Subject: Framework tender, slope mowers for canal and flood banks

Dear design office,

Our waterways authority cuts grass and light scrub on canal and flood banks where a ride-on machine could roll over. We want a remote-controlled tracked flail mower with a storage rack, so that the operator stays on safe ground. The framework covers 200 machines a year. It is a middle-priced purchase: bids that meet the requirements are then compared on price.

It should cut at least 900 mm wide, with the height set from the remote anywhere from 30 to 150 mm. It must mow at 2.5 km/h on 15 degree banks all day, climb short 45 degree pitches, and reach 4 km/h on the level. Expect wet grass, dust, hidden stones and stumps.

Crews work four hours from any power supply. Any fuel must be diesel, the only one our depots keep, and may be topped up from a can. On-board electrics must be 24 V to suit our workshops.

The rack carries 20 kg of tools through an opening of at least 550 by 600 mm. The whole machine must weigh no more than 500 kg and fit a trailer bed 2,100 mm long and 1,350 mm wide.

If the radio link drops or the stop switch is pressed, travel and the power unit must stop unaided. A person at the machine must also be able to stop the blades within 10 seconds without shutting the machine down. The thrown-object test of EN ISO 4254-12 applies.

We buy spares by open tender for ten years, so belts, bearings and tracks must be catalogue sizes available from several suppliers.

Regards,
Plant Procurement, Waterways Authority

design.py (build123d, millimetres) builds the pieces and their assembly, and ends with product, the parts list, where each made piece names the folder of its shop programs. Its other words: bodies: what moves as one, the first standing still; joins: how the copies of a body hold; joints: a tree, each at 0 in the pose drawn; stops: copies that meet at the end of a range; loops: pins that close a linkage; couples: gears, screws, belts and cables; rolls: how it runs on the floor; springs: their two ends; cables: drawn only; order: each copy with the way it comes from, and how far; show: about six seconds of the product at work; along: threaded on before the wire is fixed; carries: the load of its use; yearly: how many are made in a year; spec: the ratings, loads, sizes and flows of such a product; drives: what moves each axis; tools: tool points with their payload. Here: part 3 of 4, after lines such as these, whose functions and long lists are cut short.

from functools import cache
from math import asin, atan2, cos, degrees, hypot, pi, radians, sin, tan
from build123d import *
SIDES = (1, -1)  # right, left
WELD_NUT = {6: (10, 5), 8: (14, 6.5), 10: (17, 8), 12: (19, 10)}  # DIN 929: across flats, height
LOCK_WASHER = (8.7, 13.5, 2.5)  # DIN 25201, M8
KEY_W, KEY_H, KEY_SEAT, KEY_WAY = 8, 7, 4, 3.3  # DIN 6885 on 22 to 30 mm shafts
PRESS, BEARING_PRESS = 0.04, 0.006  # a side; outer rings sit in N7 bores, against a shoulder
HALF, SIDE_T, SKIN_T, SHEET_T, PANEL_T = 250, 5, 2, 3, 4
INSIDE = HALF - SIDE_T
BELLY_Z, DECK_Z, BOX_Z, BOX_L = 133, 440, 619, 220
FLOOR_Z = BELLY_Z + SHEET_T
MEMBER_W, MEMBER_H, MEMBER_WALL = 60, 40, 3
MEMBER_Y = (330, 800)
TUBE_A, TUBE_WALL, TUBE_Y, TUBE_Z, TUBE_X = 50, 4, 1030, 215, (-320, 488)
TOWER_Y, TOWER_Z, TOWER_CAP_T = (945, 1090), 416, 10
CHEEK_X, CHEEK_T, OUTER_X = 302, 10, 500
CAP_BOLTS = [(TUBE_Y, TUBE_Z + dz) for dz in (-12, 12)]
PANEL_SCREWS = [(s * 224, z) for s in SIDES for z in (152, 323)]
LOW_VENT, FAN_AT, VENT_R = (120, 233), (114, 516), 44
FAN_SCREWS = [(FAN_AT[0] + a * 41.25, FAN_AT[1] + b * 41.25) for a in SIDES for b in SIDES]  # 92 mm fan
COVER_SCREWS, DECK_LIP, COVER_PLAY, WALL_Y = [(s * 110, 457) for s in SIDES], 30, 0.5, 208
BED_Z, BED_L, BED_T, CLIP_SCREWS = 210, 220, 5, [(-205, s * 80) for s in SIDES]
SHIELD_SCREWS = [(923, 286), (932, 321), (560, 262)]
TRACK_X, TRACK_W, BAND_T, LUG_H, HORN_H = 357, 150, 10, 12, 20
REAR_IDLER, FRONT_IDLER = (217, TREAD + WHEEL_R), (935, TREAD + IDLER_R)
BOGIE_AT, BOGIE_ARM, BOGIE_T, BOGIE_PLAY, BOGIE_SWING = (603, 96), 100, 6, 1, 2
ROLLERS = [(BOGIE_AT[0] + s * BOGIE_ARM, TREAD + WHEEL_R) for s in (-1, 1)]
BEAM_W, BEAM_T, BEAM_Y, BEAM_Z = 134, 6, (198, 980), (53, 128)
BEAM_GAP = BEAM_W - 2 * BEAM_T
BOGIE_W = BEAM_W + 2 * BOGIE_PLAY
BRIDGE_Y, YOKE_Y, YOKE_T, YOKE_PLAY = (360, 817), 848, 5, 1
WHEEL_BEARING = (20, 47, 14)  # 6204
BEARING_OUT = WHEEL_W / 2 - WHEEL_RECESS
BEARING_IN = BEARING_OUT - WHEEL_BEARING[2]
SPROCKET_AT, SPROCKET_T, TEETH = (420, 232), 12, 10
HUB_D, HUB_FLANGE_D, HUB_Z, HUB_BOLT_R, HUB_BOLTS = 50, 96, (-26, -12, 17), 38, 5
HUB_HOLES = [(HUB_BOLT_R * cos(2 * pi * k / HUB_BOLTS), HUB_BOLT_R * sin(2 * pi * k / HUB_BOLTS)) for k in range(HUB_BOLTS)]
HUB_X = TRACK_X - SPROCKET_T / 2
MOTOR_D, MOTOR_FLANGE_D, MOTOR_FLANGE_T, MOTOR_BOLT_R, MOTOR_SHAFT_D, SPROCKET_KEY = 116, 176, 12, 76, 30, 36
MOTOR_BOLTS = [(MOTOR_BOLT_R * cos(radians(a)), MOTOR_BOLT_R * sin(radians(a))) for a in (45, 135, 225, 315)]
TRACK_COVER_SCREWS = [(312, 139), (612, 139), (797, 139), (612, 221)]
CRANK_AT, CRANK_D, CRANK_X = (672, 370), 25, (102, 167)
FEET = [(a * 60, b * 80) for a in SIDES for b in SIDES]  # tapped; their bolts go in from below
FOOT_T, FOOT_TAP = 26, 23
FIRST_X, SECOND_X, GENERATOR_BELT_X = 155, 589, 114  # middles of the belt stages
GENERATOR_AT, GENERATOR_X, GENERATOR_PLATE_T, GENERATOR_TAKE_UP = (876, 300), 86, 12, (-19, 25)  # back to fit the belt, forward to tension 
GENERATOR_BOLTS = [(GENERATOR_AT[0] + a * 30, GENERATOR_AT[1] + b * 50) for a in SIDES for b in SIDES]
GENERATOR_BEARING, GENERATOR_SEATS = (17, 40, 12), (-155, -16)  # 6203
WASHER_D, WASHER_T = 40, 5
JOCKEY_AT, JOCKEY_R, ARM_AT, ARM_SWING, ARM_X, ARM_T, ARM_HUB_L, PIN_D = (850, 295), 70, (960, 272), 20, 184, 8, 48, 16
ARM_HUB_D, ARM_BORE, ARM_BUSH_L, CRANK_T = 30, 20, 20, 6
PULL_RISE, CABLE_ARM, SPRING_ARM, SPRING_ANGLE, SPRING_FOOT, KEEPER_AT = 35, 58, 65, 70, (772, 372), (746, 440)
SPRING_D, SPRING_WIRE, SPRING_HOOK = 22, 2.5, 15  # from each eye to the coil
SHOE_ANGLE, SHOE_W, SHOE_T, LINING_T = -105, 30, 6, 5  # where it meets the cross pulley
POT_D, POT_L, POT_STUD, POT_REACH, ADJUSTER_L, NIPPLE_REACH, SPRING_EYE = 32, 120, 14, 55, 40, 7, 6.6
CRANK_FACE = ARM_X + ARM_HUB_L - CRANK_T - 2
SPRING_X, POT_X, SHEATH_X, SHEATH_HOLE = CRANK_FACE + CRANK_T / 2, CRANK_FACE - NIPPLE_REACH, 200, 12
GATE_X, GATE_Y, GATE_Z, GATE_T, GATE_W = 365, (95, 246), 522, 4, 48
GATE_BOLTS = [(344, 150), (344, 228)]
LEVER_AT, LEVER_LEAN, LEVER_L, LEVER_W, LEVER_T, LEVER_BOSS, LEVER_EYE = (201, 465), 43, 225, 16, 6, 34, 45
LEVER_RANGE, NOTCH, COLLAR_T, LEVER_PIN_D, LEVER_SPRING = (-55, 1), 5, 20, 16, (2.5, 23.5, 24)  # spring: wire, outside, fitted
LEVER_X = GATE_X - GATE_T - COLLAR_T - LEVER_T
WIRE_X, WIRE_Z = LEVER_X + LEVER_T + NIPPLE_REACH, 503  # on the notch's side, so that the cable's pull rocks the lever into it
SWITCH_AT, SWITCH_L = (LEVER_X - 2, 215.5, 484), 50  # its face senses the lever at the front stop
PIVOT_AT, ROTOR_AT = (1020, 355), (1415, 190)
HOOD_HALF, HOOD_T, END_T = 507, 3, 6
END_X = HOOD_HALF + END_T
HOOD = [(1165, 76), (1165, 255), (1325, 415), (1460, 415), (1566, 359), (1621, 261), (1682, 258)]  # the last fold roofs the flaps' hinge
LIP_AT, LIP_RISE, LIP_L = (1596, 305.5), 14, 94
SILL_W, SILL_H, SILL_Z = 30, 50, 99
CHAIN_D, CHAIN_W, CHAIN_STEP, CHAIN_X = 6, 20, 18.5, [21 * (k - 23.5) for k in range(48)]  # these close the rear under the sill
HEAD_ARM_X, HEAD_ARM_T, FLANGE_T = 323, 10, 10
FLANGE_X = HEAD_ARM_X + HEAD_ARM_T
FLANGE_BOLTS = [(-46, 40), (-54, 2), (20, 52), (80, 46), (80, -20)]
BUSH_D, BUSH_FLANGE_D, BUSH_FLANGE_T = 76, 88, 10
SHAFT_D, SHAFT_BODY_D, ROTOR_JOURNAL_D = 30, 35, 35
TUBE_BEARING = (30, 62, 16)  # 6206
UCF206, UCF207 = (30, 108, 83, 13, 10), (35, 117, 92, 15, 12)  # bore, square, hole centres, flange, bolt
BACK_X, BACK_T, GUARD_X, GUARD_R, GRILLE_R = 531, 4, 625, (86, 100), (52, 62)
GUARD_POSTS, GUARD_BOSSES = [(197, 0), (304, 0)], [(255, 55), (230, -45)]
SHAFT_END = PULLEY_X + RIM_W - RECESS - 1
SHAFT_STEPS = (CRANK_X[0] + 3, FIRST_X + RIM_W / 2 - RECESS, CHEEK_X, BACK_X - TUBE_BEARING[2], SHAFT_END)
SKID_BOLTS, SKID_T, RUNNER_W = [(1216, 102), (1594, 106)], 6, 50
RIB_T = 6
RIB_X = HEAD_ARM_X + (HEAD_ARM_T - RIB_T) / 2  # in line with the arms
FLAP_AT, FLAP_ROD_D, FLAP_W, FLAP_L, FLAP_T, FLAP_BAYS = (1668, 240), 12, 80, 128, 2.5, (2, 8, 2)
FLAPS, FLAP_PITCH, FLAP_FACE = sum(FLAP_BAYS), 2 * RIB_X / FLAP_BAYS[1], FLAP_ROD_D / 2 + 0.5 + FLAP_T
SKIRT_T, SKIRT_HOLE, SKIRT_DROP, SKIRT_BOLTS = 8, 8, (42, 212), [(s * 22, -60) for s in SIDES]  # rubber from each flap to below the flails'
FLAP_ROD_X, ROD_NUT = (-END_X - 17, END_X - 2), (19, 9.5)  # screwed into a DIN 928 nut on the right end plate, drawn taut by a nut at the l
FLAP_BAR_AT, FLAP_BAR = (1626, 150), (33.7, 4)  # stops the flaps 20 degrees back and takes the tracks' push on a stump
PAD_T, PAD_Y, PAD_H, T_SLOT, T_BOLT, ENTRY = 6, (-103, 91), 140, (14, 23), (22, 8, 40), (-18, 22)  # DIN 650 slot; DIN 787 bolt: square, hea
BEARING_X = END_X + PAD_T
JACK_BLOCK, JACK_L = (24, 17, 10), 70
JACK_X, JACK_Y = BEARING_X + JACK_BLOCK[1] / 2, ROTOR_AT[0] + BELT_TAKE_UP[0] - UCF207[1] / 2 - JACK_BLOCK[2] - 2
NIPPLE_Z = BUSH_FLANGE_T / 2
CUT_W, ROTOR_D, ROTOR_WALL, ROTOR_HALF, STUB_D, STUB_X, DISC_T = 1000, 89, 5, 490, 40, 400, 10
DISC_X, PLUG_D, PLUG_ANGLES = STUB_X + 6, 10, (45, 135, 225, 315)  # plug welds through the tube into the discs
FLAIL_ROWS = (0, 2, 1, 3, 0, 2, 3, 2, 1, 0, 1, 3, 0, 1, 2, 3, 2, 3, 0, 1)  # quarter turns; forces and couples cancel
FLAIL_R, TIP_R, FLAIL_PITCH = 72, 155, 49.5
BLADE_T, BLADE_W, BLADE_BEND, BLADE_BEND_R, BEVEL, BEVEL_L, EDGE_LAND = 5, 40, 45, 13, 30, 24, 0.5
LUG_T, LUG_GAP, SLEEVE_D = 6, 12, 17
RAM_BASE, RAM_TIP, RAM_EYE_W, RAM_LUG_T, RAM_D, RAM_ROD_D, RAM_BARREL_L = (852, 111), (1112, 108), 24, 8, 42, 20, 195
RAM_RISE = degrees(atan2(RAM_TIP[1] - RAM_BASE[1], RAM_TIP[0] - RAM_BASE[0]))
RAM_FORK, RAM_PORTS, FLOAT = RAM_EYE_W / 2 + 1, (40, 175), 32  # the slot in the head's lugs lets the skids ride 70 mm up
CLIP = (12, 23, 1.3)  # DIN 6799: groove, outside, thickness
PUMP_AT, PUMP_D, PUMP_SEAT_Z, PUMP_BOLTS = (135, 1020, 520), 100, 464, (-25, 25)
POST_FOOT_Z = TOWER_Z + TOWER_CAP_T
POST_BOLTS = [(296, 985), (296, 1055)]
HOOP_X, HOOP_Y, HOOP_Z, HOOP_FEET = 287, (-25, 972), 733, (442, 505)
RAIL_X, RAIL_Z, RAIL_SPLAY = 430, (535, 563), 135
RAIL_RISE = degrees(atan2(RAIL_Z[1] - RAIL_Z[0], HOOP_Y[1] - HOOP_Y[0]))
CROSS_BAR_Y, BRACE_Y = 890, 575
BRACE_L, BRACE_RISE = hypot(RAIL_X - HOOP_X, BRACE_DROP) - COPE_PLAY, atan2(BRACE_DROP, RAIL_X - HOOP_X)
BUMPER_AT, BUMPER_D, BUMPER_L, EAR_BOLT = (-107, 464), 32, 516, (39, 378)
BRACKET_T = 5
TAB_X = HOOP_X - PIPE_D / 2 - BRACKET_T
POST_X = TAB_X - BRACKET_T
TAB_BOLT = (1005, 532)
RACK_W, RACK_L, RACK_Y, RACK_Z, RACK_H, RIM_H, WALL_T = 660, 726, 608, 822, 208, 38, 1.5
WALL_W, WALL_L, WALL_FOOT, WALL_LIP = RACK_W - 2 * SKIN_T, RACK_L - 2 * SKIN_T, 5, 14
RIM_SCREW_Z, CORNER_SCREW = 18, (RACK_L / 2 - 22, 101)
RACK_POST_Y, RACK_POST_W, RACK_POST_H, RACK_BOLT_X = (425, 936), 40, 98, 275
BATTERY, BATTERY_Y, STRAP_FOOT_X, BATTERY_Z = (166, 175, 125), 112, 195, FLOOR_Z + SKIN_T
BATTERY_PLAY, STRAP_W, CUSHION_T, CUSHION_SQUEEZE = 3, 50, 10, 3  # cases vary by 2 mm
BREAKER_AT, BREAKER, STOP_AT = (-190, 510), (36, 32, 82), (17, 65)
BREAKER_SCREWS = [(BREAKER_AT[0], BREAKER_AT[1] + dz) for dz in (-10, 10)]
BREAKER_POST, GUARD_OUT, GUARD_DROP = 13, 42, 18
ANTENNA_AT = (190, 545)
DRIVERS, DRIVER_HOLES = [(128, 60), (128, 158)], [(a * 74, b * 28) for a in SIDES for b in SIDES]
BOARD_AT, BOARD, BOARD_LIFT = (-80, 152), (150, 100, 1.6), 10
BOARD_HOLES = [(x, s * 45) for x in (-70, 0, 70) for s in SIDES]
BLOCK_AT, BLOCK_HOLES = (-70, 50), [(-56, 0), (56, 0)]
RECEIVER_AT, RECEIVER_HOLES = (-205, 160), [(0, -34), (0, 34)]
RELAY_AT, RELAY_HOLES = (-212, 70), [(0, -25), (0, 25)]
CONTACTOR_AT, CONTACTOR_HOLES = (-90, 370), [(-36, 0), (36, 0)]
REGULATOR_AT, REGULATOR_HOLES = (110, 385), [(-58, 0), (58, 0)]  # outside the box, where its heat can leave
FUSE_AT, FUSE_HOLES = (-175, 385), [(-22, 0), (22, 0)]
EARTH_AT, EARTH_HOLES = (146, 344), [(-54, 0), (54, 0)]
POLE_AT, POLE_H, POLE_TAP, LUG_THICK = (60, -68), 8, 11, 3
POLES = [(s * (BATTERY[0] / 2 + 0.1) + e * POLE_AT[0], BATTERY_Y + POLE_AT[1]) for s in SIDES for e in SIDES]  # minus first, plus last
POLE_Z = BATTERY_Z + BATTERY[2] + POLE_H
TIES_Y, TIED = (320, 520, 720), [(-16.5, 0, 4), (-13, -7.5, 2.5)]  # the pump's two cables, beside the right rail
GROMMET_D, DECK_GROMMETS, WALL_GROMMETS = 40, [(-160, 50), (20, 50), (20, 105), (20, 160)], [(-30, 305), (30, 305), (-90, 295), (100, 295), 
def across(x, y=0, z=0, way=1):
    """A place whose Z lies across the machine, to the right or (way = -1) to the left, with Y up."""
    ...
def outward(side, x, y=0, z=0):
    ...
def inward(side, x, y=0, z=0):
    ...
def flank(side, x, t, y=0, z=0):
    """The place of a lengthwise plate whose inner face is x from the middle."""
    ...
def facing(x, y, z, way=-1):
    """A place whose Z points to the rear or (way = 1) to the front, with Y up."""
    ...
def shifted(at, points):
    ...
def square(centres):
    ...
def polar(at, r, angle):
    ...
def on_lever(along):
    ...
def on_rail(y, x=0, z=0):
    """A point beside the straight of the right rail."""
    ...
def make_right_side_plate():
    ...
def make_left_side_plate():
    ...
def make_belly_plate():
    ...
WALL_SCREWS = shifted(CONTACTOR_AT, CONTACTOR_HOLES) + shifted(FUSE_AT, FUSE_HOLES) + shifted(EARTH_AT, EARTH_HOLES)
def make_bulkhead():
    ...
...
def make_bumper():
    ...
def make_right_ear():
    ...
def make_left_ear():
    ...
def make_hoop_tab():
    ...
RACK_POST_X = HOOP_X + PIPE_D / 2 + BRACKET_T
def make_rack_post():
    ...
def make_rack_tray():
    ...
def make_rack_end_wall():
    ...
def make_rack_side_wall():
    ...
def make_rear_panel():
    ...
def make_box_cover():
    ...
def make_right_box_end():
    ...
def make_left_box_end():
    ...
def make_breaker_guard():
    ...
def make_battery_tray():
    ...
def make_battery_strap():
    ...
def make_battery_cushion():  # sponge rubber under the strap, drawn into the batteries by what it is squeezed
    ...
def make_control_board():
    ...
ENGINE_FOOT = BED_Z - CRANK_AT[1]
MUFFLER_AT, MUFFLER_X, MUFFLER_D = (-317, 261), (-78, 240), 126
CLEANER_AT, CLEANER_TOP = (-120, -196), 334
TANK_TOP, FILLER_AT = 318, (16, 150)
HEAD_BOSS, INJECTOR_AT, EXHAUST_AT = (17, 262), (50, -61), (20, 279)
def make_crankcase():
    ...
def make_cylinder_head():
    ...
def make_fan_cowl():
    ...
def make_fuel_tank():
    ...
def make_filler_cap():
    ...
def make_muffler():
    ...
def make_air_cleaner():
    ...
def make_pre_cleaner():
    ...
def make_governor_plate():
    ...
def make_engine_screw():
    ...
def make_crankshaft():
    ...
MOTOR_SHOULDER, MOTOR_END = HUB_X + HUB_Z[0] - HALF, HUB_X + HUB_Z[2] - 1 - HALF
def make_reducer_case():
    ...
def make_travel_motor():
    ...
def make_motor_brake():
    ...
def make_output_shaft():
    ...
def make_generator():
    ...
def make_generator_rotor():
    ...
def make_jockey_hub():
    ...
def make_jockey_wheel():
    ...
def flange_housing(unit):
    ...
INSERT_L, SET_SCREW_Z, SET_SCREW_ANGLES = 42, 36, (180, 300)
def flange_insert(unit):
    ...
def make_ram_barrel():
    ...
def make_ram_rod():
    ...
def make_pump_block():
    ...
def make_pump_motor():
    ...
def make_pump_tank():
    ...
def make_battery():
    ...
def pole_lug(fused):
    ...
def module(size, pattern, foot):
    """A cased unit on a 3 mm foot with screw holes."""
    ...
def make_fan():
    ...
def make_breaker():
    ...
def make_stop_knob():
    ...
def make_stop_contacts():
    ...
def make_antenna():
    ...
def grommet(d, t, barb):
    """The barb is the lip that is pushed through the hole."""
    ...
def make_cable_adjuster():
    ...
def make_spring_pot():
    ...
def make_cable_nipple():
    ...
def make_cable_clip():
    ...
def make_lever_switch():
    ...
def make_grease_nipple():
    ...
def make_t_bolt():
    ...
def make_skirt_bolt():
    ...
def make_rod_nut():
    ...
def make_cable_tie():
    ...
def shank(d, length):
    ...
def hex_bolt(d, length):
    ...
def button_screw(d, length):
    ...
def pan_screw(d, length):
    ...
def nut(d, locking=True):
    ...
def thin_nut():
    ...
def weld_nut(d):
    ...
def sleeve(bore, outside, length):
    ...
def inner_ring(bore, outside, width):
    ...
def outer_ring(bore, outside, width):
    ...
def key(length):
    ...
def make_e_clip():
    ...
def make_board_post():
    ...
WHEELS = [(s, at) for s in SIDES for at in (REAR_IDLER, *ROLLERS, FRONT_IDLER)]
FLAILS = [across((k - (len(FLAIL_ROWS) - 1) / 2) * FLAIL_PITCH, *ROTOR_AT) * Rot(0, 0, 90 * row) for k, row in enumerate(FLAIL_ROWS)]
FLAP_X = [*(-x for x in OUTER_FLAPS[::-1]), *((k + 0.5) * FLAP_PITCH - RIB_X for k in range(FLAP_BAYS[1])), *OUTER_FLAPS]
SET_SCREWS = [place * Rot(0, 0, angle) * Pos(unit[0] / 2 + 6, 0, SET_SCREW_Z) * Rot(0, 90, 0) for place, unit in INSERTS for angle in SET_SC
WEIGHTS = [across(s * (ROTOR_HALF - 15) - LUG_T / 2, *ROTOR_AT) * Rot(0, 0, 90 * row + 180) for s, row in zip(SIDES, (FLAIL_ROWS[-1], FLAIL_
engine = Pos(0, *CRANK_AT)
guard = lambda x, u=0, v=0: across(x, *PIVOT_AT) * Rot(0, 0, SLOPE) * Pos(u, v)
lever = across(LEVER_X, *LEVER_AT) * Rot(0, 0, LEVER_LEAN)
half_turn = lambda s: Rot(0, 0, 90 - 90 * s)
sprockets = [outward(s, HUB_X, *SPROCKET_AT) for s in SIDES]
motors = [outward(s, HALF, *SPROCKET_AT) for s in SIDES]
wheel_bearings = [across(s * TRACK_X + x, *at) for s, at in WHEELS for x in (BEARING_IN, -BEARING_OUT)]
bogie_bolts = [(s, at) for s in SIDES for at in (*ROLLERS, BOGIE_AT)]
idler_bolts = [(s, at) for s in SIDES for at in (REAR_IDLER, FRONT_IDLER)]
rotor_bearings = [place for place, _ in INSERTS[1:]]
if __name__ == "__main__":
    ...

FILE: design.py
    bushes = [outward(1, CHEEK_X + CHEEK_T, *PIVOT_AT) * Rot(0, 0, 180), outward(-1, CHEEK_X + CHEEK_T, *PIVOT_AT), inward(1, OUTER_X, *PIVOT_AT) * Rot(0, 0, 180)]
    skirts = [facing(x, FLAP_AT[0] + FLAP_FACE, FLAP_AT[1], 1) for x in FLAP_X]
    pot = Pos(POT_X, *POT_AT) * Rot(90 - PULL_RISE, 0, 0)
    shoe = across(SHOE_X) * SHOE * Rot(90, 0, 0)
    shaft_ends = [*(outward(s, HUB_X + HUB_Z[2], *SPROCKET_AT) for s in SIDES), across(CRANK_X[1] + 1, *CRANK_AT), across(SHAFT_STEPS[0] - 1, *PIVOT_AT, -1),
                  across(SHAFT_END + 1, *PIVOT_AT), across(SHAFT_END + 1, *ROTOR_AT)]
    blade_seat = Pos(FLAIL_R + BLADE_SHANK, 0, BLADE_GAP) * Rot(0, -BLADE_BEND, 0)
    ram_pins = [across(RAM_FORK + RAM_LUG_T, *at) for at in (RAM_BASE, RAM_TIP)]
    rack_screws = [*(facing(0, RACK_Y + s * RACK_L / 2, RACK_Z + RIM_SCREW_Z, s) for s in SIDES), *(outward(s, RACK_W / 2, RACK_Y, RACK_Z + RIM_SCREW_Z) for s in SIDES)]
    corner_screws = [outward(s, WALL_W / 2, RACK_Y + e * CORNER_SCREW[0], RACK_Z + CORNER_SCREW[1]) for s in SIDES for e in SIDES]
    spring_seat = LEVER_X - LEVER_SPRING[2]
    poles = [Pos(*at, POLE_Z) for at in POLES]
    clips = [Pos(x, CRANK_AT[0] + y, BED_Z) for x, y in CLIP_SCREWS]
    each = lambda piece, places: [place * piece for place in places]

    assembly = Compound(children=[
        Pos(0, 0, BELLY_Z) * make_belly_plate(),  # Belly plate-1
        across(INSIDE) * make_right_side_plate(),  # Right side plate-1
        across(-INSIDE) * make_left_side_plate(),  # Left side plate-1
        facing(0, WALL_Y + PANEL_T, 0) * make_bulkhead(),  # Bulkhead-1
        Pos(0, 0, DECK_Z) * make_deck(),  # Deck-1
        Pos(0, CRANK_AT[0], BED_Z) * make_engine_bed(),  # Engine bed-1
        *each(make_cross_member(), [Pos(0, y, BELLY_Z - MEMBER_H / 2) for y in MEMBER_Y]),  # Cross member
        Pos(sum(TUBE_X) / 2, TUBE_Y, TUBE_Z) * make_front_tube(),  # Front tube-1
        across(TUBE_X[1], TUBE_Y, TUBE_Z) * make_tube_cap(),  # Tube cap-1
        *each(make_pivot_cheek(), [flank(s, CHEEK_X, CHEEK_T) for s in SIDES]),  # Pivot cheek
        *each(make_tower_cap(), [Pos(s * INSIDE, sum(TOWER_Y) / 2, TOWER_Z + TOWER_CAP_T * (s < 0)) * Rot(0, 90 - 90 * s, 0) for s in SIDES]),  # Tower cap
        across(GENERATOR_X) * make_generator_plate(),  # Generator plate-1
        *each(make_base_lug(), [flank(s, RAM_FORK, RAM_LUG_T) for s in SIDES]),  # Base lug
        across(OUTER_X) * make_outer_bracket(),  # Outer bracket-1
        *each(button_screw(10, 20), [across(OUTER_X + CHEEK_T, *at) for at in CAP_BOLTS]),  # Bracket screw
        across(HALF) * make_belt_shield(),  # Belt shield-1
        *each(button_screw(8, 16), [across(HALF + SKIN_T, *at) for at in SHIELD_SCREWS]),  # Shield screw
        *each(weld_nut(8), [across(INSIDE, *at, -1) for at in SHIELD_SCREWS]),  # Shield nut

        *each(make_outer_beam_plate(), [flank(s, TRACK_X + BEAM_GAP / 2, BEAM_T) for s in SIDES]),  # Outer beam plate
        *each(make_inner_beam_plate(), [flank(s, TRACK_X - BEAM_W / 2, BEAM_T) for s in SIDES]),  # Inner beam plate
        *each(make_beam_bridge(), [Pos(s * TRACK_X, y, 0) for s in SIDES for y in BRIDGE_Y]),  # Beam bridge
        *each(make_idler_yoke(), [Pos(s * TRACK_X, YOKE_Y, FRONT_IDLER[1]) for s in SIDES]),  # Idler yoke
        *each(hex_bolt(12, 70), [facing(s * TRACK_X, YOKE_Y - 70, FRONT_IDLER[1]) for s in SIDES]),  # Jack screw
        *each(weld_nut(12), [facing(s * TRACK_X, BRIDGE_Y[1] - BEAM_T, FRONT_IDLER[1]) for s in SIDES]),  # Bridge nut
        *each(nut(12, False), [facing(s * TRACK_X, BRIDGE_Y[1] - BEAM_T - WELD_NUT[12][1], FRONT_IDLER[1]) for s in SIDES]),  # Jack nut
        *each(make_track_wheel(), [across(s * TRACK_X, *at) for s, at in WHEELS if at != FRONT_IDLER]),  # Track wheel
        *each(make_front_idler(), [across(s * TRACK_X, *FRONT_IDLER) for s in SIDES]),  # Front idler
        *each(outer_ring(*WHEEL_BEARING), wheel_bearings),  # Wheel bearing outer
        *each(inner_ring(*WHEEL_BEARING), wheel_bearings),  # Wheel bearing inner
        *each(make_bearing_spacer(), [across(s * TRACK_X - BEARING_IN, *at) for s, at in WHEELS]),  # Bearing spacer
        *each(make_rear_spacer(), [across(s * TRACK_X + e * BEARING_OUT, *REAR_IDLER, e) for s in SIDES for e in SIDES]),  # Rear spacer
        *each(make_front_spacer(), [across(s * TRACK_X + e * BEARING_OUT, *FRONT_IDLER, e) for s in SIDES for e in SIDES]),  # Front spacer
        *each(make_roller_spacer(), [across(s * TRACK_X + e * BEARING_OUT, *at, e) for s in SIDES for at in ROLLERS for e in SIDES]),  # Roller spacer
        *each(make_bogie_sleeve(), [across(s * TRACK_X - BOGIE_W / 2, *BOGIE_AT) for s in SIDES]),  # Bogie sleeve
        *each(make_bogie_plate(), [across(s * TRACK_X + e * BOGIE_W / 2, *BOGIE_AT, e) for s in SIDES for e in SIDES]),  # Bogie plate
        *each(hex_bolt(20, 160), [outward(s, TRACK_X + BEAM_W / 2, *at) for s, at in idler_bolts]),  # Idler bolt
        *each(nut(20), [inward(s, TRACK_X - BEAM_W / 2, *at) for s, at in idler_bolts]),  # Idler nut
        *each(hex_bolt(20, 180), [outward(s, TRACK_X + BOGIE_W / 2 + BOGIE_T, *at) for s, at in bogie_bolts]),  # Bogie bolt
        *each(nut(20), [inward(s, TRACK_X - BOGIE_W / 2 - BOGIE_T, *at) for s, at in bogie_bolts]),  # Bogie nut
        *each(make_reducer_case(), motors),  # Reducer case
        *each(make_travel_motor(), motors),  # Travel motor
        *each(make_motor_brake(), motors),  # Motor brake
        *each(make_output_shaft(), motors),  # Output shaft
        *each(hex_bolt(10, 30), [m * Pos(u, v, MOTOR_FLANGE_T) for m in motors for u, v in MOTOR_BOLTS]),  # Motor bolt
        *each(nut(10), [m * Pos(u, v, -SIDE_T) * Rot(180, 0, 0) for m in motors for u, v in MOTOR_BOLTS]),  # Motor nut
        *each(key(SPROCKET_KEY), [outward(s, SPROCKET_KEY_X, *SPROCKET_AT) * Pos(MOTOR_SHAFT_D / 2 - KEY_SEAT, 0) for s in SIDES]),  # Sprocket key
        *each(make_sprocket_hub(), sprockets),  # Sprocket hub
        *each(make_sprocket(), sprockets),  # Sprocket
        *each(hex_bolt(8, 25), [place * Pos(*at, SPROCKET_T) for place in sprockets for at in HUB_HOLES]),  # Sprocket bolt
        *each(make_end_washer(), shaft_ends),  # End washer

        *each(sleeve(*LOCK_WASHER), [place * Pos(0, 0, WASHER_T) for place in shaft_ends]),  # Lock washer
        *each(hex_bolt(8, 20), [place * Pos(0, 0, WASHER_T + LOCK_WASHER[2]) for place in shaft_ends]),  # End bolt
        *each(make_track(), [across(s * TRACK_X) for s in SIDES]),  # Track
        *each(make_track_cover(), [flank(s, TRACK_X + BEAM_W / 2, SKIN_T) for s in SIDES]),  # Track cover
        *each(button_screw(8, 16), [outward(s, TRACK_X + BEAM_W / 2 + SKIN_T, *at) for s in SIDES for at in TRACK_COVER_SCREWS]),  # Cover screw
        *each(weld_nut(8), [inward(s, TRACK_X + BEAM_GAP / 2, *at) for s in SIDES for at in TRACK_COVER_SCREWS]),  # Cover nut

        engine * make_crankcase(),  # Crankcase-1
        engine * make_cylinder_head(),  # Cylinder head-1
        engine * make_fan_cowl(),  # Fan cowl-1
        engine * make_fuel_tank(),  # Fuel tank-1
        engine * Pos(*FILLER_AT, TANK_TOP + 22) * make_filler_cap(),  # Filler cap-1
        engine * make_muffler(),  # Muffler-1
        engine * Pos(*CLEANER_AT) * make_air_cleaner(),  # Air cleaner-1
        engine * Pos(*CLEANER_AT, CLEANER_TOP) * make_pre_cleaner(),  # Pre cleaner-1
        engine * Pos(106, -10, 196) * make_governor_plate(),  # Governor plate-1
        *each(make_engine_screw(), [engine * place for place in (facing(171, MUFFLER_AT[0] - MUFFLER_D / 2, MUFFLER_AT[1]), across(92, *HEAD_BOSS), across(92, 5, 208))]),  # Engine screw
        across(0, *CRANK_AT) * make_crankshaft(),  # Crankshaft-1
        *each(hex_bolt(10, 25), [Pos(x, CRANK_AT[0] + y, BED_Z - BED_T) * Rot(180, 0, 0) for x, y in FEET]),  # Engine bolt
        across(GENERATOR_X, *GENERATOR_AT) * make_generator(),  # Generator-1
        across(GENERATOR_X, *GENERATOR_AT) * make_generator_rotor(),  # Generator rotor-1
        *each(outer_ring(*GENERATOR_BEARING), [across(GENERATOR_X + z, *GENERATOR_AT) for z in GENERATOR_SEATS]),  # Generator bearing outer
        *each(inner_ring(*GENERATOR_BEARING), [across(GENERATOR_X + z, *GENERATOR_AT) for z in GENERATOR_SEATS]),  # Generator bearing inner
        *each(hex_bolt(8, 25), [across(GENERATOR_X + GENERATOR_PLATE_T, *at) for at in GENERATOR_BOLTS]),  # Generator bolt
        *each(key(LONG_KEY), [across(INNER_KEY_X, *at) * Pos(CRANK_D / 2 - KEY_SEAT, 0) for at in (CRANK_AT, PIVOT_AT)]),  # Long key
        *each(key(SHORT_KEY), [across(OUTER_KEY_X, *at) * Pos(SHAFT_D / 2 - KEY_SEAT, 0) for at in (PIVOT_AT, ROTOR_AT)]),  # Short key
        across(FIRST_X, *CRANK_AT) * make_engine_pulley(),  # Engine pulley-1
        across(FIRST_X, *PIVOT_AT) * make_cross_pulley(),  # Cross pulley-1
        *each(make_rotor_pulley(), [across(SECOND_X, *at) for at in (PIVOT_AT, ROTOR_AT)]),  # Rotor pulley
        *each(make_engine_belt(), [across(FIRST_X + x) for x, _ in TWIN]),  # Engine belt
        *each(make_rotor_belt(), [across(SECOND_X + x) for x, _ in TWIN]),  # Rotor belt
        across(GENERATOR_BELT_X) * make_generator_belt(),  # Generator belt-1
        across(0, *PIVOT_AT) * make_cross_shaft(),  # Cross shaft-1
        across(HALF, *PIVOT_AT) * flange_housing(UCF206),  # Shaft bearing housing-1
        across(HALF, *PIVOT_AT) * flange_insert(UCF206),  # Shaft bearing insert-1
        *each(hex_bolt(10, 35), [across(INSIDE, *at, -1) for at in shifted(PIVOT_AT, square(UCF206[2]))]),  # Shaft bearing bolt
        *each(nut(10), [across(HALF + UCF206[3], *at) for at in shifted(PIVOT_AT, square(UCF206[2]))]),  # Shaft bearing nut
        across(SHAFT_STEPS[3], *PIVOT_AT) * outer_ring(*TUBE_BEARING),  # Tube bearing outer-1
        across(SHAFT_STEPS[3], *PIVOT_AT) * inner_ring(*TUBE_BEARING),  # Tube bearing inner-1
        across(BACK_X, *PIVOT_AT) * make_pulley_spacer(),  # Pulley spacer-1
        *each(revolved([*shank(6, 6), (0, 0)]), SET_SCREWS),  # Set screw

        across(STUD_X, *ARM_AT) * make_clutch_stud(),  # Clutch stud-1
        across(ARM_X) * make_clutch_arm(),  # Clutch arm-1
        across(ARM_X, *ARM_AT) * make_arm_hub(),  # Arm hub-1
        *each(sleeve(PIN_D + 0.04, ARM_BORE + PRESS, ARM_BUSH_L), [across(x, *ARM_AT) for x in (ARM_X, ARM_X + ARM_HUB_L - ARM_BUSH_L)]),  # Arm bush
        across(CRANK_FACE) * make_clutch_crank(),  # Clutch crank-1
        shoe * Pos(0, 0, LINING_T) * make_brake_shoe(),  # Brake shoe-1
        shoe * make_brake_lining(),  # Brake lining-1
        across(ARM_X, *JOCKEY_AT) * make_jockey_hub(),  # Jockey hub-1
        across(ARM_X, *JOCKEY_AT) * make_jockey_wheel(),  # Jockey wheel-1
        across(ARM_X + ARM_T, *JOCKEY_AT) * hex_bolt(12, 30),  # Jockey bolt-1
        Pos(0, KEEPER_AT[0], 0) * make_cable_bracket(),  # Cable bracket-1
        Pos(SHEATH_X, KEEPER_AT[0], KEEPER_AT[1] - BRACKET_T) * grommet(SHEATH_HOLE, BRACKET_T, 0.7),  # Sheath grommet-1
        pot * Pos(0, 0, -CRANK_T) * make_pot_tab(),  # Pot tab-1
        pot * make_spring_pot(),  # Spring pot-1
        Pos(SPRING_X, *SPRING_FOOT) * Rot(SPRING_RISE, 0, 0) * Pos(0, 0, -GATE_T / 2) * make_spring_tab(),  # Spring tab-1
        Pos(SPRING_X, *polar(SPRING_FOOT, SPRING_HOOK, SPRING_RISE)) * Rot(SPRING_RISE - 90, 0, 0) * make_return_spring(),  # Return spring-1
        Pos(0, 0, DECK_Z - GATE_T) * make_gate_shelf(),  # Gate shelf-1
        Pos(0, 0, 0) * make_lever_gate(),  # Lever gate-1
        *each(hex_bolt(8, 20), [Pos(*at, DECK_Z + GATE_T) for at in GATE_BOLTS]),  # Gate bolt
        *each(nut(8), [Pos(*at, DECK_Z - GATE_T) * Rot(180, 0, 0) for at in GATE_BOLTS]),  # Gate nut
        *each(make_gate_gusset(), [facing(HALF, y, DECK_Z - GATE_T) for y in (GATE_Y[0] + GATE_T, GATE_Y[1])]),  # Gate gusset
        facing(GATE_X - GATE_T, GATE_Y[1], WIRE_Z) * make_cable_tab(),  # Cable tab-1
        facing(WIRE_X, GATE_Y[1] + ADJUSTER_L / 2, WIRE_Z, 1) * make_cable_adjuster(),  # Cable adjuster-1
        *each(nut(8, False), [facing(WIRE_X, GATE_Y[1], WIRE_Z, 1), facing(WIRE_X, GATE_Y[1] - GATE_T, WIRE_Z), pot * Pos(0, 0, -CRANK_T) * Rot(180, 0, 0)]),  # Cable nut
        *each(make_cable_nipple(), [across(LEVER_X + LEVER_T, *on_lever(LEVER_EYE)), across(CRANK_FACE, *ARM_CABLE, -1)]),  # Cable nipple
        facing(*SWITCH_AT, 1) * make_lever_switch(),  # Lever switch-1
        *each(thin_nut(), [facing(SWITCH_AT[0], y, SWITCH_AT[2], way) for y, way in ((GATE_Y[1], 1), (GATE_Y[1] - GATE_T, -1))]),  # Switch nut
        lever * make_clutch_lever(),  # Clutch lever-1
        lever * Pos(0, LEVER_L, LEVER_T / 2) * Rot(-90, 0, 0) * make_lever_grip(),  # Lever grip-1
        across(LEVER_X + LEVER_T, *LEVER_AT) * make_lever_collar(),  # Lever collar-1
        across(spring_seat, *LEVER_AT) * make_lever_sleeve(),  # Lever sleeve-1
        across(spring_seat, *LEVER_AT) * make_lever_spring(),  # Lever spring-1
        across(spring_seat, *LEVER_AT, -1) * sleeve(10.5, 30, 2.5),  # Lever washer-1
        across(GATE_X, *LEVER_AT) * button_screw(10, 70),  # Lever screw-1
        across(spring_seat - 2.5, *LEVER_AT, -1) * nut(10),  # Lever nut-1

        Pos(0, 0, 0) * make_hood(),  # Hood-1
        Pos(0, *LIP_AT) * Rot(LIP_RISE, 0, 0) * make_hood_lip(),  # Hood lip-1
        *each(make_end_plate(), [flank(s, HOOD_HALF, END_T) for s in SIDES]),  # End plate
        *each(make_hood_rib(), [flank(s, RIB_X, RIB_T) for s in SIDES]),  # Hood rib
        *each(make_bearing_pad(), [flank(s, END_X, PAD_T, *ROTOR_AT) for s in SIDES]),  # Bearing pad
        *each(make_jack_block(), [facing(s * JACK_X, JACK_Y, ROTOR_AT[1], 1) * Rot(0, 0, 90) for s in SIDES]),  # Jack block
        *each(hex_bolt(8, JACK_L), [facing(s * JACK_X, ROTOR_AT[0] - UCF207[1] / 2 - JACK_L, ROTOR_AT[1]) for s in SIDES]),  # Belt jack
        *each(nut(8, False), [facing(s * JACK_X, JACK_Y, ROTOR_AT[1]) for s in SIDES]),  # Belt jack nut
        Pos(0, HOOD[0][0] - SILL_W / 2, SILL_Z) * make_sill(),  # Sill-1
        *each(make_rear_chain(), [Pos(x, HOOD[0][0] - SILL_W / 2, SILL_Z - SILL_H / 2) for x in CHAIN_X]),  # Rear chain
        *each(make_head_arm(), [flank(s, HEAD_ARM_X, HEAD_ARM_T) for s in SIDES]),  # Head arm
        *each(make_head_lug(), [flank(s, RAM_FORK, RAM_LUG_T) for s in SIDES]),  # Head lug
        *each(make_guard_boss(), [guard(END_X, *at) for at in GUARD_BOSSES]),  # Guard boss
        *each(make_skid_plate(), [flank(s, END_X, SKID_T) for s in SIDES]),  # Skid plate
        *each(make_skid_runner(), [flank(s, END_X, RUNNER_W) for s in SIDES]),  # Skid runner
        *each(button_screw(10, 25), [outward(s, END_X + SKID_T, *at) for s in SIDES for at in SKID_BOLTS]),  # Skid screw
        *each(nut(10), [inward(s, HOOD_HALF, *at) for s in SIDES for at in SKID_BOLTS]),  # Skid nut
        across(FLAP_ROD_X[0], *FLAP_AT) * make_flap_rod(),  # Flap rod-1
        across(0, *FLAP_BAR_AT) * make_flap_bar(),  # Flap bar-1
        inward(1, HOOD_HALF, *FLAP_AT) * make_rod_nut(),  # Rod nut-1
        inward(-1, HOOD_HALF, *FLAP_AT) * sleeve(12.5, 18, ROD_NUT[1] - 0.5),  # Rod spacer-1
        outward(-1, END_X, *FLAP_AT) * nut(12),  # Flap nut-1
        *each(make_flap(), [across(x, *FLAP_AT) for x in FLAP_X]),  # Flap
        *each(make_flap_skirt(), skirts),  # Flap skirt
        *each(make_skirt_bolt(), [place * Pos(*at, SKIRT_T) for place in skirts for at in SKIRT_BOLTS]),  # Skirt bolt
        *each(nut(6), [place * Pos(*at, -FLAP_T) * Rot(180, 0, 0) for place in skirts for at in SKIRT_BOLTS]),  # Skirt nut
        across(0, *PIVOT_AT) * make_shaft_tube(),  # Shaft tube-1
        outward(-1, CHEEK_X, *PIVOT_AT) * make_trunnion(),  # Trunnion-1
        *each(make_pivot_flange(), [flank(s, FLANGE_X, FLANGE_T, *PIVOT_AT) for s in SIDES]),  # Pivot flange
        *each(hex_bolt(10, 20), [outward(s, FLANGE_X + FLANGE_T, *at) for s in SIDES for at in shifted(PIVOT_AT, FLANGE_BOLTS)]),  # Flange bolt
        *each(make_pivot_bush(), bushes),  # Pivot bush
        *each(make_grease_nipple(), [place * Pos(BUSH_FLANGE_D / 2, 0, NIPPLE_Z) * Rot(0, 90, 0) for place in bushes]),  # Grease nipple
        guard(BACK_X) * make_guard_back(),  # Guard back-1
        *each(hex_bolt(10, 20), [guard(BACK_X + BACK_T, *at) for at in GUARD_BOSSES]),  # Back bolt
        *each(make_guard_post(), [guard(BACK_X + BACK_T, *at) for at in GUARD_POSTS]),  # Guard post
        guard(BACK_X + BACK_T) * make_guard_band(),  # Guard band-1
        guard(GUARD_X - SKIN_T) * make_guard_face(),  # Guard face-1
        *each(button_screw(8, 16), [guard(GUARD_X, *at) for at in GUARD_POSTS]),  # Guard screw

        across(0, *ROTOR_AT) * make_rotor_tube(),  # Rotor tube-1
        across(0, *ROTOR_AT) * make_drive_stub(),  # Drive stub-1
        across(0, *ROTOR_AT, -1) * make_idle_stub(),  # Idle stub-1
        *each(make_rotor_disc(), [outward(s, DISC_X, *ROTOR_AT) for s in SIDES]),  # Rotor disc
        *each(make_grass_ring(), [outward(s, ROTOR_HALF, *ROTOR_AT) for s in SIDES]),  # Grass ring
        *each(make_balance_weight(), WEIGHTS),  # Balance weight
        *each(make_flail_lug(), [f * Pos(0, 0, z) for f in FLAILS for z in (LUG_GAP / 2, -LUG_GAP / 2 - LUG_T)]),  # Flail lug
        *each(make_flail_sleeve(), [f * Pos(FLAIL_R, 0, -LUG_GAP / 2) for f in FLAILS]),  # Flail sleeve
        *each(make_flail_blade(), [f * Rot(turn, 0, 0) * blade_seat for f in FLAILS for turn in (0, 180)]),  # Flail blade
        *each(hex_bolt(12, 40), [f * Rot(180 * (f.position.X < 0), 0, 0) * Pos(FLAIL_R, 0, LUG_GAP / 2 + LUG_T) for f in FLAILS]),  # Flail bolt
        *each(nut(12), [f * Rot(180 * (f.position.X > 0), 0, 0) * Pos(FLAIL_R, 0, LUG_GAP / 2 + LUG_T) for f in FLAILS]),  # Flail nut
        *each(flange_housing(UCF207), rotor_bearings),  # Rotor bearing housing
        *each(flange_insert(UCF207), rotor_bearings),  # Rotor bearing insert
        *each(make_t_bolt(), [inward(s, END_X, *at) for s in SIDES for at in shifted(ROTOR_AT, square(UCF207[2]))]),  # Rotor bearing bolt
        *each(nut(12), [outward(s, BEARING_X + UCF207[3], *at) for s in SIDES for at in shifted(ROTOR_AT, square(UCF207[2]))]),  # Rotor bearing nut

        across(0, *RAM_BASE) * Rot(0, 0, RAM_RISE) * make_ram_barrel(),  # Ram barrel-1
        across(0, *RAM_TIP) * Rot(0, 0, RAM_RISE) * make_ram_rod(),  # Ram rod-1
        *each(make_ram_pin(), ram_pins),  # Ram pin
        *each(make_e_clip(), [*(p * Pos(0, 0, -RAM_PIN[0] - CLIP[2] - 0.05) * Rot(0, 0, 90) for p in ram_pins), across(STUD_X - CLUTCH_STUD[0] - CLIP[2] - 0.05, *ARM_AT) * Rot(0, 0, 180)]),  # E clip
        *each(make_pump_post(), [Pos(s * POST_X, PUMP_AT[1], POST_FOOT_Z) * half_turn(s) for s in SIDES]),  # Pump post
        Pos(0, PUMP_AT[1], PUMP_SEAT_Z) * make_pump_bridge(),  # Pump bridge-1
        *each(hex_bolt(10, 16), [Pos(s * x, y, POST_FOOT_Z + BRACKET_T) for s in SIDES for x, y in POST_BOLTS]),  # Post bolt
        Pos(*PUMP_AT) * make_pump_block(),  # Pump block-1
        across(*PUMP_AT, -1) * make_pump_motor(),  # Pump motor-1
        across(*PUMP_AT) * make_pump_tank(),  # Pump tank-1
        *each(hex_bolt(10, 20), [Pos(PUMP_AT[0], PUMP_AT[1] + y, PUMP_SEAT_Z - GATE_T) * Rot(180, 0, 0) for y in PUMP_BOLTS]),  # Pump bolt

        *each(make_hoop(), [across(s * HOOP_X, HOOP_Y[0]) for s in SIDES]),  # Hoop
        *each(make_side_rail(), [Pos(s * HOOP_X, HOOP_Y[0], RAIL_Z[0]) * Rot(RAIL_RISE, 0, 0) * Rot(0, 90 - 90 * s, 0) for s in SIDES]),  # Side rail
        Pos(0, CROSS_BAR_Y, HOOP_Z) * Rot(90, 0, 0) * make_cross_bar(),  # Cross bar-1
        Pos(-HOOP_X, BRACE_Y, HOOP_Z) * Rot(90, 0, degrees(BRACE_RISE)) * Pos(-BRACE_L / 2, 0) * make_brace(),  # Brace-1
        across(0, *BUMPER_AT) * make_bumper(),  # Bumper-1
        across(HALF) * make_right_ear(),  # Right ear-1
        across(-HALF) * make_left_ear(),  # Left ear-1
        *each(make_hoop_tab(), [flank(s, TAB_X, BRACKET_T) for s in SIDES]),  # Hoop tab
        *each(weld_nut(10), [*(inward(s, INSIDE, *EAR_BOLT) for s in SIDES), *(inward(s, POST_X, *TAB_BOLT) for s in SIDES)]),  # Frame nut
        *each(button_screw(10, 20), [*(outward(s, HALF + BRACKET_T, *EAR_BOLT) for s in SIDES), *(outward(s, TAB_X + BRACKET_T, *TAB_BOLT) for s in SIDES)]),  # Frame screw
        *each(make_rack_post(), [Pos(s * RACK_POST_X, y, RACK_Z) * half_turn(s) for s in SIDES for y in RACK_POST_Y]),  # Rack post
        Pos(0, RACK_Y, RACK_Z) * make_rack_tray(),  # Rack tray-1
        *each(button_screw(8, 20), [Pos(s * RACK_BOLT_X, y, RACK_Z + SKIN_T) for s in SIDES for y in RACK_POST_Y]),  # Tray screw
        *each(nut(8), [Pos(s * RACK_BOLT_X, y, RACK_Z - BRACKET_T) * Rot(180, 0, 0) for s in SIDES for y in RACK_POST_Y]),  # Tray nut
        *each(make_rack_end_wall(), [facing(0, RACK_Y + s * WALL_L / 2, RACK_Z, s) for s in SIDES]),  # Rack end wall
        *each(make_rack_side_wall(), [outward(s, WALL_W / 2, RACK_Y, RACK_Z) for s in SIDES]),  # Rack side wall
        *each(button_screw(8, 16), rack_screws + corner_screws),  # Rack screw
        *each(nut(8), [p * Pos(0, 0, -t - WALL_T) * Rot(180, 0, 0) for places, t in ((rack_screws, SKIN_T), (corner_screws, WALL_T)) for p in places]),  # Rack nut

        facing(0, SKIN_T, 0) * make_rear_panel(),  # Rear panel-1
        *each(button_screw(8, 16), [facing(x, 0, z) for x, z in PANEL_SCREWS]),  # Panel screw
        *each(weld_nut(8), [facing(x, SKIN_T + SIDE_T, z, 1) for x, z in PANEL_SCREWS]),  # Panel nut
        Pos(0, 0, 0) * make_box_cover(),  # Box cover-1
        flank(1, HALF - SKIN_T, SKIN_T) * make_right_box_end(),  # Right box end-1
        flank(-1, HALF - SKIN_T, SKIN_T) * make_left_box_end(),  # Left box end-1
        *each(button_screw(6, 12), [facing(x, y, z, way) for y, way in ((0, -1), (BOX_L, 1)) for x, z in COVER_SCREWS]),  # Box screw
        *each(weld_nut(6), [facing(x, y + way * (SKIN_T + COVER_PLAY + PANEL_T), z, way) for y, way in ((0, 1), (BOX_L, -1)) for x, z in COVER_SCREWS]),  # Box nut
        Pos(BREAKER_AT[0], 0, BREAKER_AT[1] - GUARD_DROP) * make_breaker_guard(),  # Breaker guard-1
        facing(BREAKER_AT[0], 0, BREAKER_AT[1]) * make_breaker(),  # Breaker-1
        *each(pan_screw(4, 10), [*(facing(x, SKIN_T, z, 1) for x, z in BREAKER_SCREWS), facing(BREAKER_AT[0], -GUARD_OUT, BREAKER_AT[1] + BREAKER_POST)]),  # Breaker screw
        across(HALF - SKIN_T, *FAN_AT, -1) * make_fan(),  # Fan-1
        *each(pan_screw(4, 35), [across(HALF, *at) for at in FAN_SCREWS]),  # Fan screw
        *each(nut(4), [across(HALF - SKIN_T - 25, *at, -1) for at in FAN_SCREWS]),  # Fan nut
        Pos(*STOP_AT, BOX_Z) * make_stop_knob(),  # Stop knob-1
        Pos(*STOP_AT, BOX_Z - SKIN_T) * make_stop_contacts(),  # Stop contacts-1
        outward(-1, HALF, *ANTENNA_AT) * make_antenna(),  # Antenna-1
        inward(-1, HALF - SKIN_T, *ANTENNA_AT) * nut(12, False),  # Antenna nut-1
        Pos(0, BATTERY_Y, FLOOR_Z) * make_battery_tray(),  # Battery tray-1
        *each(make_battery(), [Pos(s * (BATTERY[0] / 2 + 0.1), BATTERY_Y, BATTERY_Z) for s in SIDES]),  # Battery
        Pos(0, BATTERY_Y, FLOOR_Z) * make_battery_strap(),  # Battery strap-1
        Pos(0, BATTERY_Y, BATTERY_Z + BATTERY[2] - CUSHION_SQUEEZE) * make_battery_cushion(),  # Battery cushion-1
        *each(hex_bolt(6, 12), [Pos(s * STRAP_FOOT_X, BATTERY_Y, BELLY_Z) * Rot(180, 0, 0) for s in SIDES]),  # Strap bolt
        *each(weld_nut(6), [Pos(s * STRAP_FOOT_X, BATTERY_Y, FLOOR_Z + SKIN_T) for s in SIDES]),  # Strap nut
        *each(pole_lug(False), poles[:3]),  # Pole lug
        poles[3] * pole_lug(True),  # Battery fuse-1
        *each(hex_bolt(6, 12), [place * Pos(0, 0, LUG_THICK) for place in poles]),  # Pole bolt
        facing(FUSE_AT[0], WALL_Y, FUSE_AT[1]) * module((30, 20, 28), FUSE_HOLES, (54, 20)),  # Control fuse-1
        facing(CONTACTOR_AT[0], WALL_Y, CONTACTOR_AT[1]) * module((54, 50, 60), CONTACTOR_HOLES, (86, 30)),  # Contactor-1
        facing(EARTH_AT[0], WALL_Y, EARTH_AT[1]) * module((90, 24, 28), EARTH_HOLES, (120, 24)),  # Earth bar-1
        facing(REGULATOR_AT[0], WALL_Y + PANEL_T, REGULATOR_AT[1], 1) * module((100, 70, 40), REGULATOR_HOLES, (130, 70)),  # Regulator-1
        *each(pan_screw(4, 8), [*(facing(x, WALL_Y - 3, z) for x, z in WALL_SCREWS), *(facing(x, WALL_Y + PANEL_T + 3, z, 1) for x, z in shifted(REGULATOR_AT, REGULATOR_HOLES))]),  # Wall screw
        *each(module((130, 76, 48), DRIVER_HOLES, (160, 76)), [Pos(*at, DECK_Z) for at in DRIVERS]),  # Motor driver
        Pos(*BLOCK_AT, DECK_Z) * module((96, 56, 28), BLOCK_HOLES, (124, 56)),  # Terminal block-1
        Pos(*RECEIVER_AT, DECK_Z) * module((36, 52, 18), RECEIVER_HOLES, (36, 80)),  # Receiver-1
        Pos(*RELAY_AT, DECK_Z) * module((28, 28, 28), RELAY_HOLES, (28, 62)),  # Starter relay-1
        *each(pan_screw(4, 8), [Pos(*at, DECK_Z + 3) for at in DECK_SCREWS]),  # Deck screw
        *each(make_board_post(), [Pos(*at, DECK_Z) for at in shifted(BOARD_AT, BOARD_HOLES)]),  # Board post
        Pos(*BOARD_AT, DECK_Z + BOARD_LIFT) * make_control_board(),  # Control board-1
        *each(pan_screw(3, 6), [Pos(*at, DECK_Z + BOARD_LIFT + BOARD[2]) for at in shifted(BOARD_AT, BOARD_HOLES)]),  # Board screw
        *each(grommet(GROMMET_D, PANEL_T, 3), [*(Pos(*at, DECK_Z - PANEL_T) for at in DECK_GROMMETS), *(facing(x, WALL_Y + PANEL_T, z) for x, z in WALL_GROMMETS)]),  # Grommet
        *each(make_cable_clip(), clips),  # Cable clip
        *each(pan_screw(4, 8), [place * Pos(0, 0, 3) for place in clips]),  # Clip screw

        *each(make_cable_tie(), [Pos(*on_rail(y)) * Rot(90 + RAIL_RISE, 0, 0) for y in TIES_Y]),  # Cable tie
    ])


# ---------------------------------------------------------------- product

RIGHT, LEFT, FRONT, REAR, UP, DOWN = (1, 0, 0), (-1, 0, 0), (0, 1, 0), (0, -1, 0), (0, 0, 1), (0, 0, -1)
HANDS = [(0, "right", 1, RIGHT, LEFT), (1, "left", -1, LEFT, RIGHT)]  # number, name, sign, outward, inward
BLACK, BLUE, GREY, ZINC, YELLOW = "#141518 paint", "#2148c8 paint", "#596170 paint", "zinc steel", "brass"
S235, S355, DC01 = "mild steel S235", "structural steel S355", "steel DC01"
STATIONS = ("rear idler", "rear roller", "front roller", "front idler")
SETS = range(len(FLAIL_ROWS))
ENGINE = "diesel engine 192F, 8.2 kW at 3600 r/min, with 24 V starter and fuel solenoid"
GEARMOTOR = "brushless gear motor 24 V 850 W, 3000 r/min rated and 5000 with field weakening, 36:1, with Hall sensors and spring-applied brake"
RAM = "hydraulic cylinder 32/20 x 100, 2000 N, with load-holding check valve"
PUMP = "hydraulic power unit 24 V 300 W with relay, relief valve and 4/3 solenoid valve"
JOCKEY = "flanged flat idler pulley 140 x 44 with sealed ball bearings, M12 hub"
GENERATOR = "permanent-magnet generator 28 V 1800 W with pulley"


def of(name, k=0, per=1):
    """The k-th run of so many copies."""
    return [f"{name}-{k * per + n + 1}" for n in range(per)]


def one(name, k=0):
    return f"{name}-{k + 1}"


def every(name, count):
    return of(name, 0, count)


def firsts(*names):
    return [one(name) for name in names]


def made(finish, material, *names):
    return {name: {"folder": name.lower().replace(" ", "_"), "material": material, "finish": finish} for name in names}


def bought(what, finish, material, grams=None, **more):
    return {"bought": what, "finish": finish, "material": material, **({"grams": grams} if grams else {}), **more}


def standard(what, *names, finish=None):
    return {name: {"bought": what, **({"finish": finish} if finish else {})} for name in names}


def tapped(d, points, start, end, pitch=None, male=False):
    pitch = pitch or {3: 0.5, 4: 0.7, 6: 1, 8: 1.25, 10: 1.5, 12: 1.75}[d]
    return [{"male": male, "d": d, "pitch": pitch, "from": [*p, start], "to": [*p, end]} for p in points]


def set_screw_holes(unit):
    at = lambda r, angle: [*polar((0, 0), unit[0] / 2 + r, angle), SET_SCREW_Z]
    return [{"male": False, "d": 6, "pitch": 1, "from": at(7, angle), "to": at(0, angle)} for angle in SET_SCREW_ANGLES]


def wheel(k, n):
    return one("Front idler", k) if n == 3 else one("Track wheel", 3 * k + n)


def bearing(k, n, end):
    return [one(name, 8 * k + 2 * n + end) for name in ("Wheel bearing outer", "Wheel bearing inner")]


def hinge(name, on, at, x=0, **more):
    return {"name": name, "type": "hinge", "on": on, "moves": name, "at": [x, *at], "axis": RIGHT, **more}


def joined(how, first, *others):
    return [[first, other, how] for other in others]


def put(copies, way=None, travel=100, *then):
    copies = [copies] if isinstance(copies, str) else copies
    if then:
        return {"put": copies, "path": [[travel * v for v in way], *then]}
    return {"put": copies, "from": way, "travel": travel} if way else {"put": copies}


def group(name, steps, way, travel, *then):
    return [{"group": name, "steps": steps}, put("@" + name, way, travel, *then)]


def wound(copies):
    return {"put": copies, "in_place": "wound"}


PIECES = {
    **made(BLACK, S235, "Belly plate", "Right side plate", "Left side plate", "Bulkhead", "Deck", "Engine bed", "Cross member", "Front tube", "Tube cap", "Pivot cheek", "Tower cap",
           "Generator plate", "Base lug", "Outer bracket", "Outer beam plate", "Inner beam plate", "Beam bridge", "Idler yoke", "Bogie plate", "Clutch arm", "Clutch crank", "Arm hub",
           "Brake shoe", "Cable bracket", "Pot tab", "Spring tab", "Gate shelf", "Lever gate", "Gate gusset", "Cable tab", "Skid plate", "Skid runner", "Pivot flange", "Guard back", "Guard post", "Rotor disc",
           "Grass ring", "Balance weight", "Hoop", "Side rail", "Cross bar", "Brace", "Bumper", "Right ear", "Left ear", "Hoop tab", "Rack post"),
    **made(BLACK, S355, "Shaft tube", "Trunnion", "Rotor tube", "Drive stub", "Idle stub", "Flail lug", "Flap"),
    **made(BLACK, DC01, "Rack end wall", "Rack side wall", "Rear panel", "Box cover", "Right box end", "Left box end", "Breaker guard", "Battery tray", "Battery strap"),
    **made(GREY, DC01, "Rack tray"),
    **made(BLUE, S235, "Hood", "Hood lip", "End plate", "Head arm", "Head lug", "Hood rib", "Bearing pad", "Jack block", "Guard boss", "Pump post", "Pump bridge"),
    **made(BLUE, S355, "Sill", "Flap bar"),
    **made(BLUE, DC01, "Belt shield", "Track cover", "Guard band", "Guard face"),
    **made(YELLOW, "steel C45", "Track wheel", "Front idler", "Engine pulley"),
    **made(ZINC, S235, "Bearing spacer", "Rear spacer", "Front spacer", "Roller spacer", "Bogie sleeve", "End washer", "Pulley spacer", "Lever collar", "Lever sleeve"),
    **made(ZINC, S355, "Clutch lever"),
    **made(ZINC, "alloy steel 42CrMo4", "Flap rod"),
    **made(ZINC, "steel C45", "Sprocket hub", "Cross shaft", "Ram pin"),
    **made(BLACK, "wear steel 450 HB", "Sprocket"),
    **made("blackened steel", "alloy steel 42CrMo4", "Flail blade", "Flail sleeve"),
    **made("aluminium", "aluminium 6061-T6", "Cross pulley", "Rotor pulley"),
    **made("bronze", "phosphor bronze", "Pivot bush"),
    **made("stainless steel", "stainless steel 304", "Return spring", "Lever spring", "Clutch stud"),
    **made("black rubber", "rubber NR", "Flap skirt"),
    **made("black rubber", "foam", "Battery cushion"),
    **made("green", "FR4", "Control board"),

    "Crankcase": bought(ENGINE, "#5c5f63 paint", "aluminium", 21000, threads=tapped(10, FEET, ENGINE_FOOT, ENGINE_FOOT + FOOT_TAP)),
    "Cylinder head": bought(ENGINE, "#3a3c40 paint", "aluminium", 10500),
    "Fan cowl": bought(ENGINE, BLACK, "steel", 15000),
    "Fuel tank": bought(ENGINE, "#b4121b paint", "steel", 6000),
    "Filler cap": bought(ENGINE, "black plastic", "PA6", 40),
    "Muffler": bought(ENGINE, BLACK, "steel", 2800),
    "Air cleaner": bought(ENGINE, BLACK, "steel", 1300),
    "Pre cleaner": bought(ENGINE, "#8f9478 plastic", "PC", 200),
    "Governor plate": bought(ENGINE, ZINC, "steel", 160),
    "Engine screw": bought(ENGINE, ZINC, "steel"),
    "Crankshaft": bought(ENGINE, "steel", "steel", 1000, threads=tapped(8, [(0, 0)], CRANK_X[1], CRANK_X[1] - END_TAP)),
    "Reducer case": bought(GEARMOTOR, "#3a3c40 paint", "cast iron", 5200),
    "Travel motor": bought(GEARMOTOR, BLACK, "aluminium", 4600),
    "Motor brake": bought(GEARMOTOR, ZINC, "steel", 1300),
    "Output shaft": bought(GEARMOTOR, "steel", "steel", 900, threads=tapped(8, [(0, 0)], MOTOR_END, MOTOR_END - END_TAP)),
    "Generator": bought(GENERATOR, BLACK, "steel", 5000, threads=tapped(8, [(y - GENERATOR_AT[0], z - GENERATOR_AT[1]) for y, z in GENERATOR_BOLTS], 0, -14)),
    "Generator rotor": bought(GENERATOR, ZINC, "steel", 2900),
    "Generator bearing outer": bought(GENERATOR, "steel", "steel", 45),
    "Generator bearing inner": bought(GENERATOR, "steel", "steel", 20),
    "Ram barrel": bought(RAM, BLACK, "steel", 1400),
    "Ram rod": bought(RAM, "chrome", "steel", 700),
    "Pump block": bought(PUMP, "aluminium", "aluminium", 1300, threads=tapped(10, [(0, y) for y in PUMP_BOLTS], PUMP_SEAT_Z - PUMP_AT[2], PUMP_SEAT_Z - PUMP_AT[2] + 20)),
    "Pump motor": bought(PUMP, BLACK, "steel", 3200),
    "Pump tank": bought(PUMP, "#2a2d33 paint", "steel", 1100),
    "Track": bought("rubber track 150 x 60 x 33 with steel cord and inserts", "#35332f rubber", "rubber", 9000),
    "Engine belt": bought("wrapped clutching V-belt with aramid cord, section B, 1120 long", "black rubber", "rubber", 200),
    "Rotor belt": bought("V-belt, section B, 1250 long", "black rubber", "rubber", 230),
    "Generator belt": bought("cogged V-belt AX, 700 long", "black rubber", "rubber", 80),
    "Jockey hub": bought(JOCKEY, ZINC, "steel", 150, threads=tapped(12, [(0, 0)], 0, -30)),
    "Jockey wheel": bought(JOCKEY, ZINC, "steel", 1100),
    "Shaft bearing housing": bought("flange ball bearing UCF206", "#1d4d36 paint", "cast iron", 780),
    "Shaft bearing insert": bought("flange ball bearing UCF206", "steel", "steel", 320, threads=set_screw_holes(UCF206)),
    "Rotor bearing housing": bought("flange ball bearing UCF207", "#1d4d36 paint", "cast iron", 1000),
    "Rotor bearing insert": bought("flange ball bearing UCF207", "steel", "steel", 470, threads=set_screw_holes(UCF207)),
    "Wheel bearing outer": bought("ball bearing 6204-2RS", "steel", "steel", 72),
    "Wheel bearing inner": bought("ball bearing 6204-2RS", "steel", "steel", 34),
    "Tube bearing outer": bought("ball bearing 6206-2RS", "steel", "steel", 140),
    "Tube bearing inner": bought("ball bearing 6206-2RS", "steel", "steel", 60),
    "Sprocket key": bought("parallel key DIN 6885 A 8 x 7 x 36", "steel", "steel"),
    "Long key": bought("parallel key DIN 6885 A 8 x 7 x 40", "steel", "steel"),
    "Short key": bought("parallel key DIN 6885 A 8 x 7 x 22", "steel", "steel"),
    **{name: bought(f"weld nut DIN 929 M{d}", BLACK, "steel", threads=tapped(d, [(0, 0)], -0.8, WELD_NUT[d][1]))
       for name, d in {"Box nut": 6, "Strap nut": 6, "Panel nut": 8, "Shield nut": 8, "Cover nut": 8, "Frame nut": 10, "Bridge nut": 12}.items()},
    "Rod nut": bought("square weld nut DIN 928 M12", BLUE, "steel", threads=tapped(12, [(0, 0)], 0, ROD_NUT[1])),
    "Rod spacer": bought("spacer sleeve 12.5 x 18 x 9", ZINC, "steel"),
    "Rear chain": bought("short-link chain DIN 766, 6 x 18.5, three links", BLUE, "steel", 44),
    "Rotor bearing bolt": bought("T-slot bolt DIN 787 M12 x 14 x 40", ZINC, "steel", threads=tapped(12, [(0, 0)], -13, -T_BOLT[2], male=True)),
    "Skirt bolt": bought("elevator bolt DIN 15237 M6 x 20", ZINC, "steel", threads=tapped(6, [(0, 0)], -4, -20, male=True)),
    "Grease nipple": bought("grease nipple DIN 71412 A M6", ZINC, "steel", threads=tapped(6, [(0, 0)], 0, -5.5, male=True)),
    "Arm bush": bought("oil-filled sintered bronze bush ISO 2795, 16 x 20 x 20", "bronze", "sintered bronze"),
    "Brake lining": bought("woven brake lining 30 x 44 x 5", "#5a4632 paint", "phenolic laminate"),
    "Lever switch": bought("inductive proximity switch M8 x 1, 4 mm, two-wire 24 V 200 mA, normally open", ZINC, "brass", 20, threads=tapped(8, [(0, 0)], 1, SWITCH_L, 1, True)),
    "Lock washer": bought("wedge-locking washer pair DIN 25201 M8", ZINC, "steel"),
    "Lever washer": bought("large washer ISO 7093 M10", ZINC, "steel"),
    "Idler bolt": bought("hexagon bolt ISO 4014 M20 x 160", ZINC, "steel", threads=tapped(20, [(0, 0)], -160 + 52, -160, 2.5, True)),
    "Bogie bolt": bought("hexagon bolt ISO 4014 M20 x 180", ZINC, "steel", threads=tapped(20, [(0, 0)], -180 + 52, -180, 2.5, True)),
    "Lever grip": bought("grip for 16 x 6 flat bar", "#3a3c40 plastic", "PVC", 25),
    "Battery": bought("sealed lead-acid battery 12 V 24 Ah", "#1f5a55 plastic", "ABS", 7800,
                      threads=tapped(6, [(s * POLE_AT[0], POLE_AT[1]) for s in SIDES], BATTERY[2] + POLE_H, BATTERY[2] + POLE_H - POLE_TAP)),
    "Pole lug": bought("cable lug, 35 mm2, M6", "copper", "copper"),
    "Battery fuse": bought("battery terminal bar with two fuses, 200 A and 80 A, 58 V", "black plastic", "copper", 60),
    "Control fuse": bought("blade fuse holder with 7.5 A fuse", "black plastic", "PA6", 25),
    "Breaker": bought("DC circuit breaker 200 A, two poles linked in parallel, panel mounting", "white plastic", "PA6", 240,
                      threads=tapped(4, [(0, z - BREAKER_AT[1]) for _, z in BREAKER_SCREWS], 0, 12) + tapped(4, [(0, BREAKER_POST)], GUARD_OUT - SKIN_T, GUARD_OUT - SKIN_T - 12)),
    "Earth bar": bought("bus bar 250 A with four M8 studs and a cover", "black plastic", "PA6", 180),
    "Contactor": bought("DC contactor 24 V 200 A", "black plastic", "PA6", 450),
    "Starter relay": bought("starter relay 24 V 40 A, normally open, coil 120 mA, with mounting foot", "black plastic", "PA6", 45),
    "Regulator": bought("rectifier and charge regulator 28 V 70 A, with 80 A fuses in its phases", "aluminium", "aluminium", 600),
    "Motor driver": bought("brushless motor driver 24 V, 60 A, 90 A peak, with field weakening, thermal derating and brake output", "#2a2d33 paint", "aluminium", 700),
    "Terminal block": bought("fused distribution block, two poles, 250 A, with fuses of 100, 100 and 25 A", "white plastic", "PA6", 260),
    "Receiver": bought("radio receiver 2.4 GHz 5 V with S.BUS and fail-safe", "black plastic", "ABS", 35),
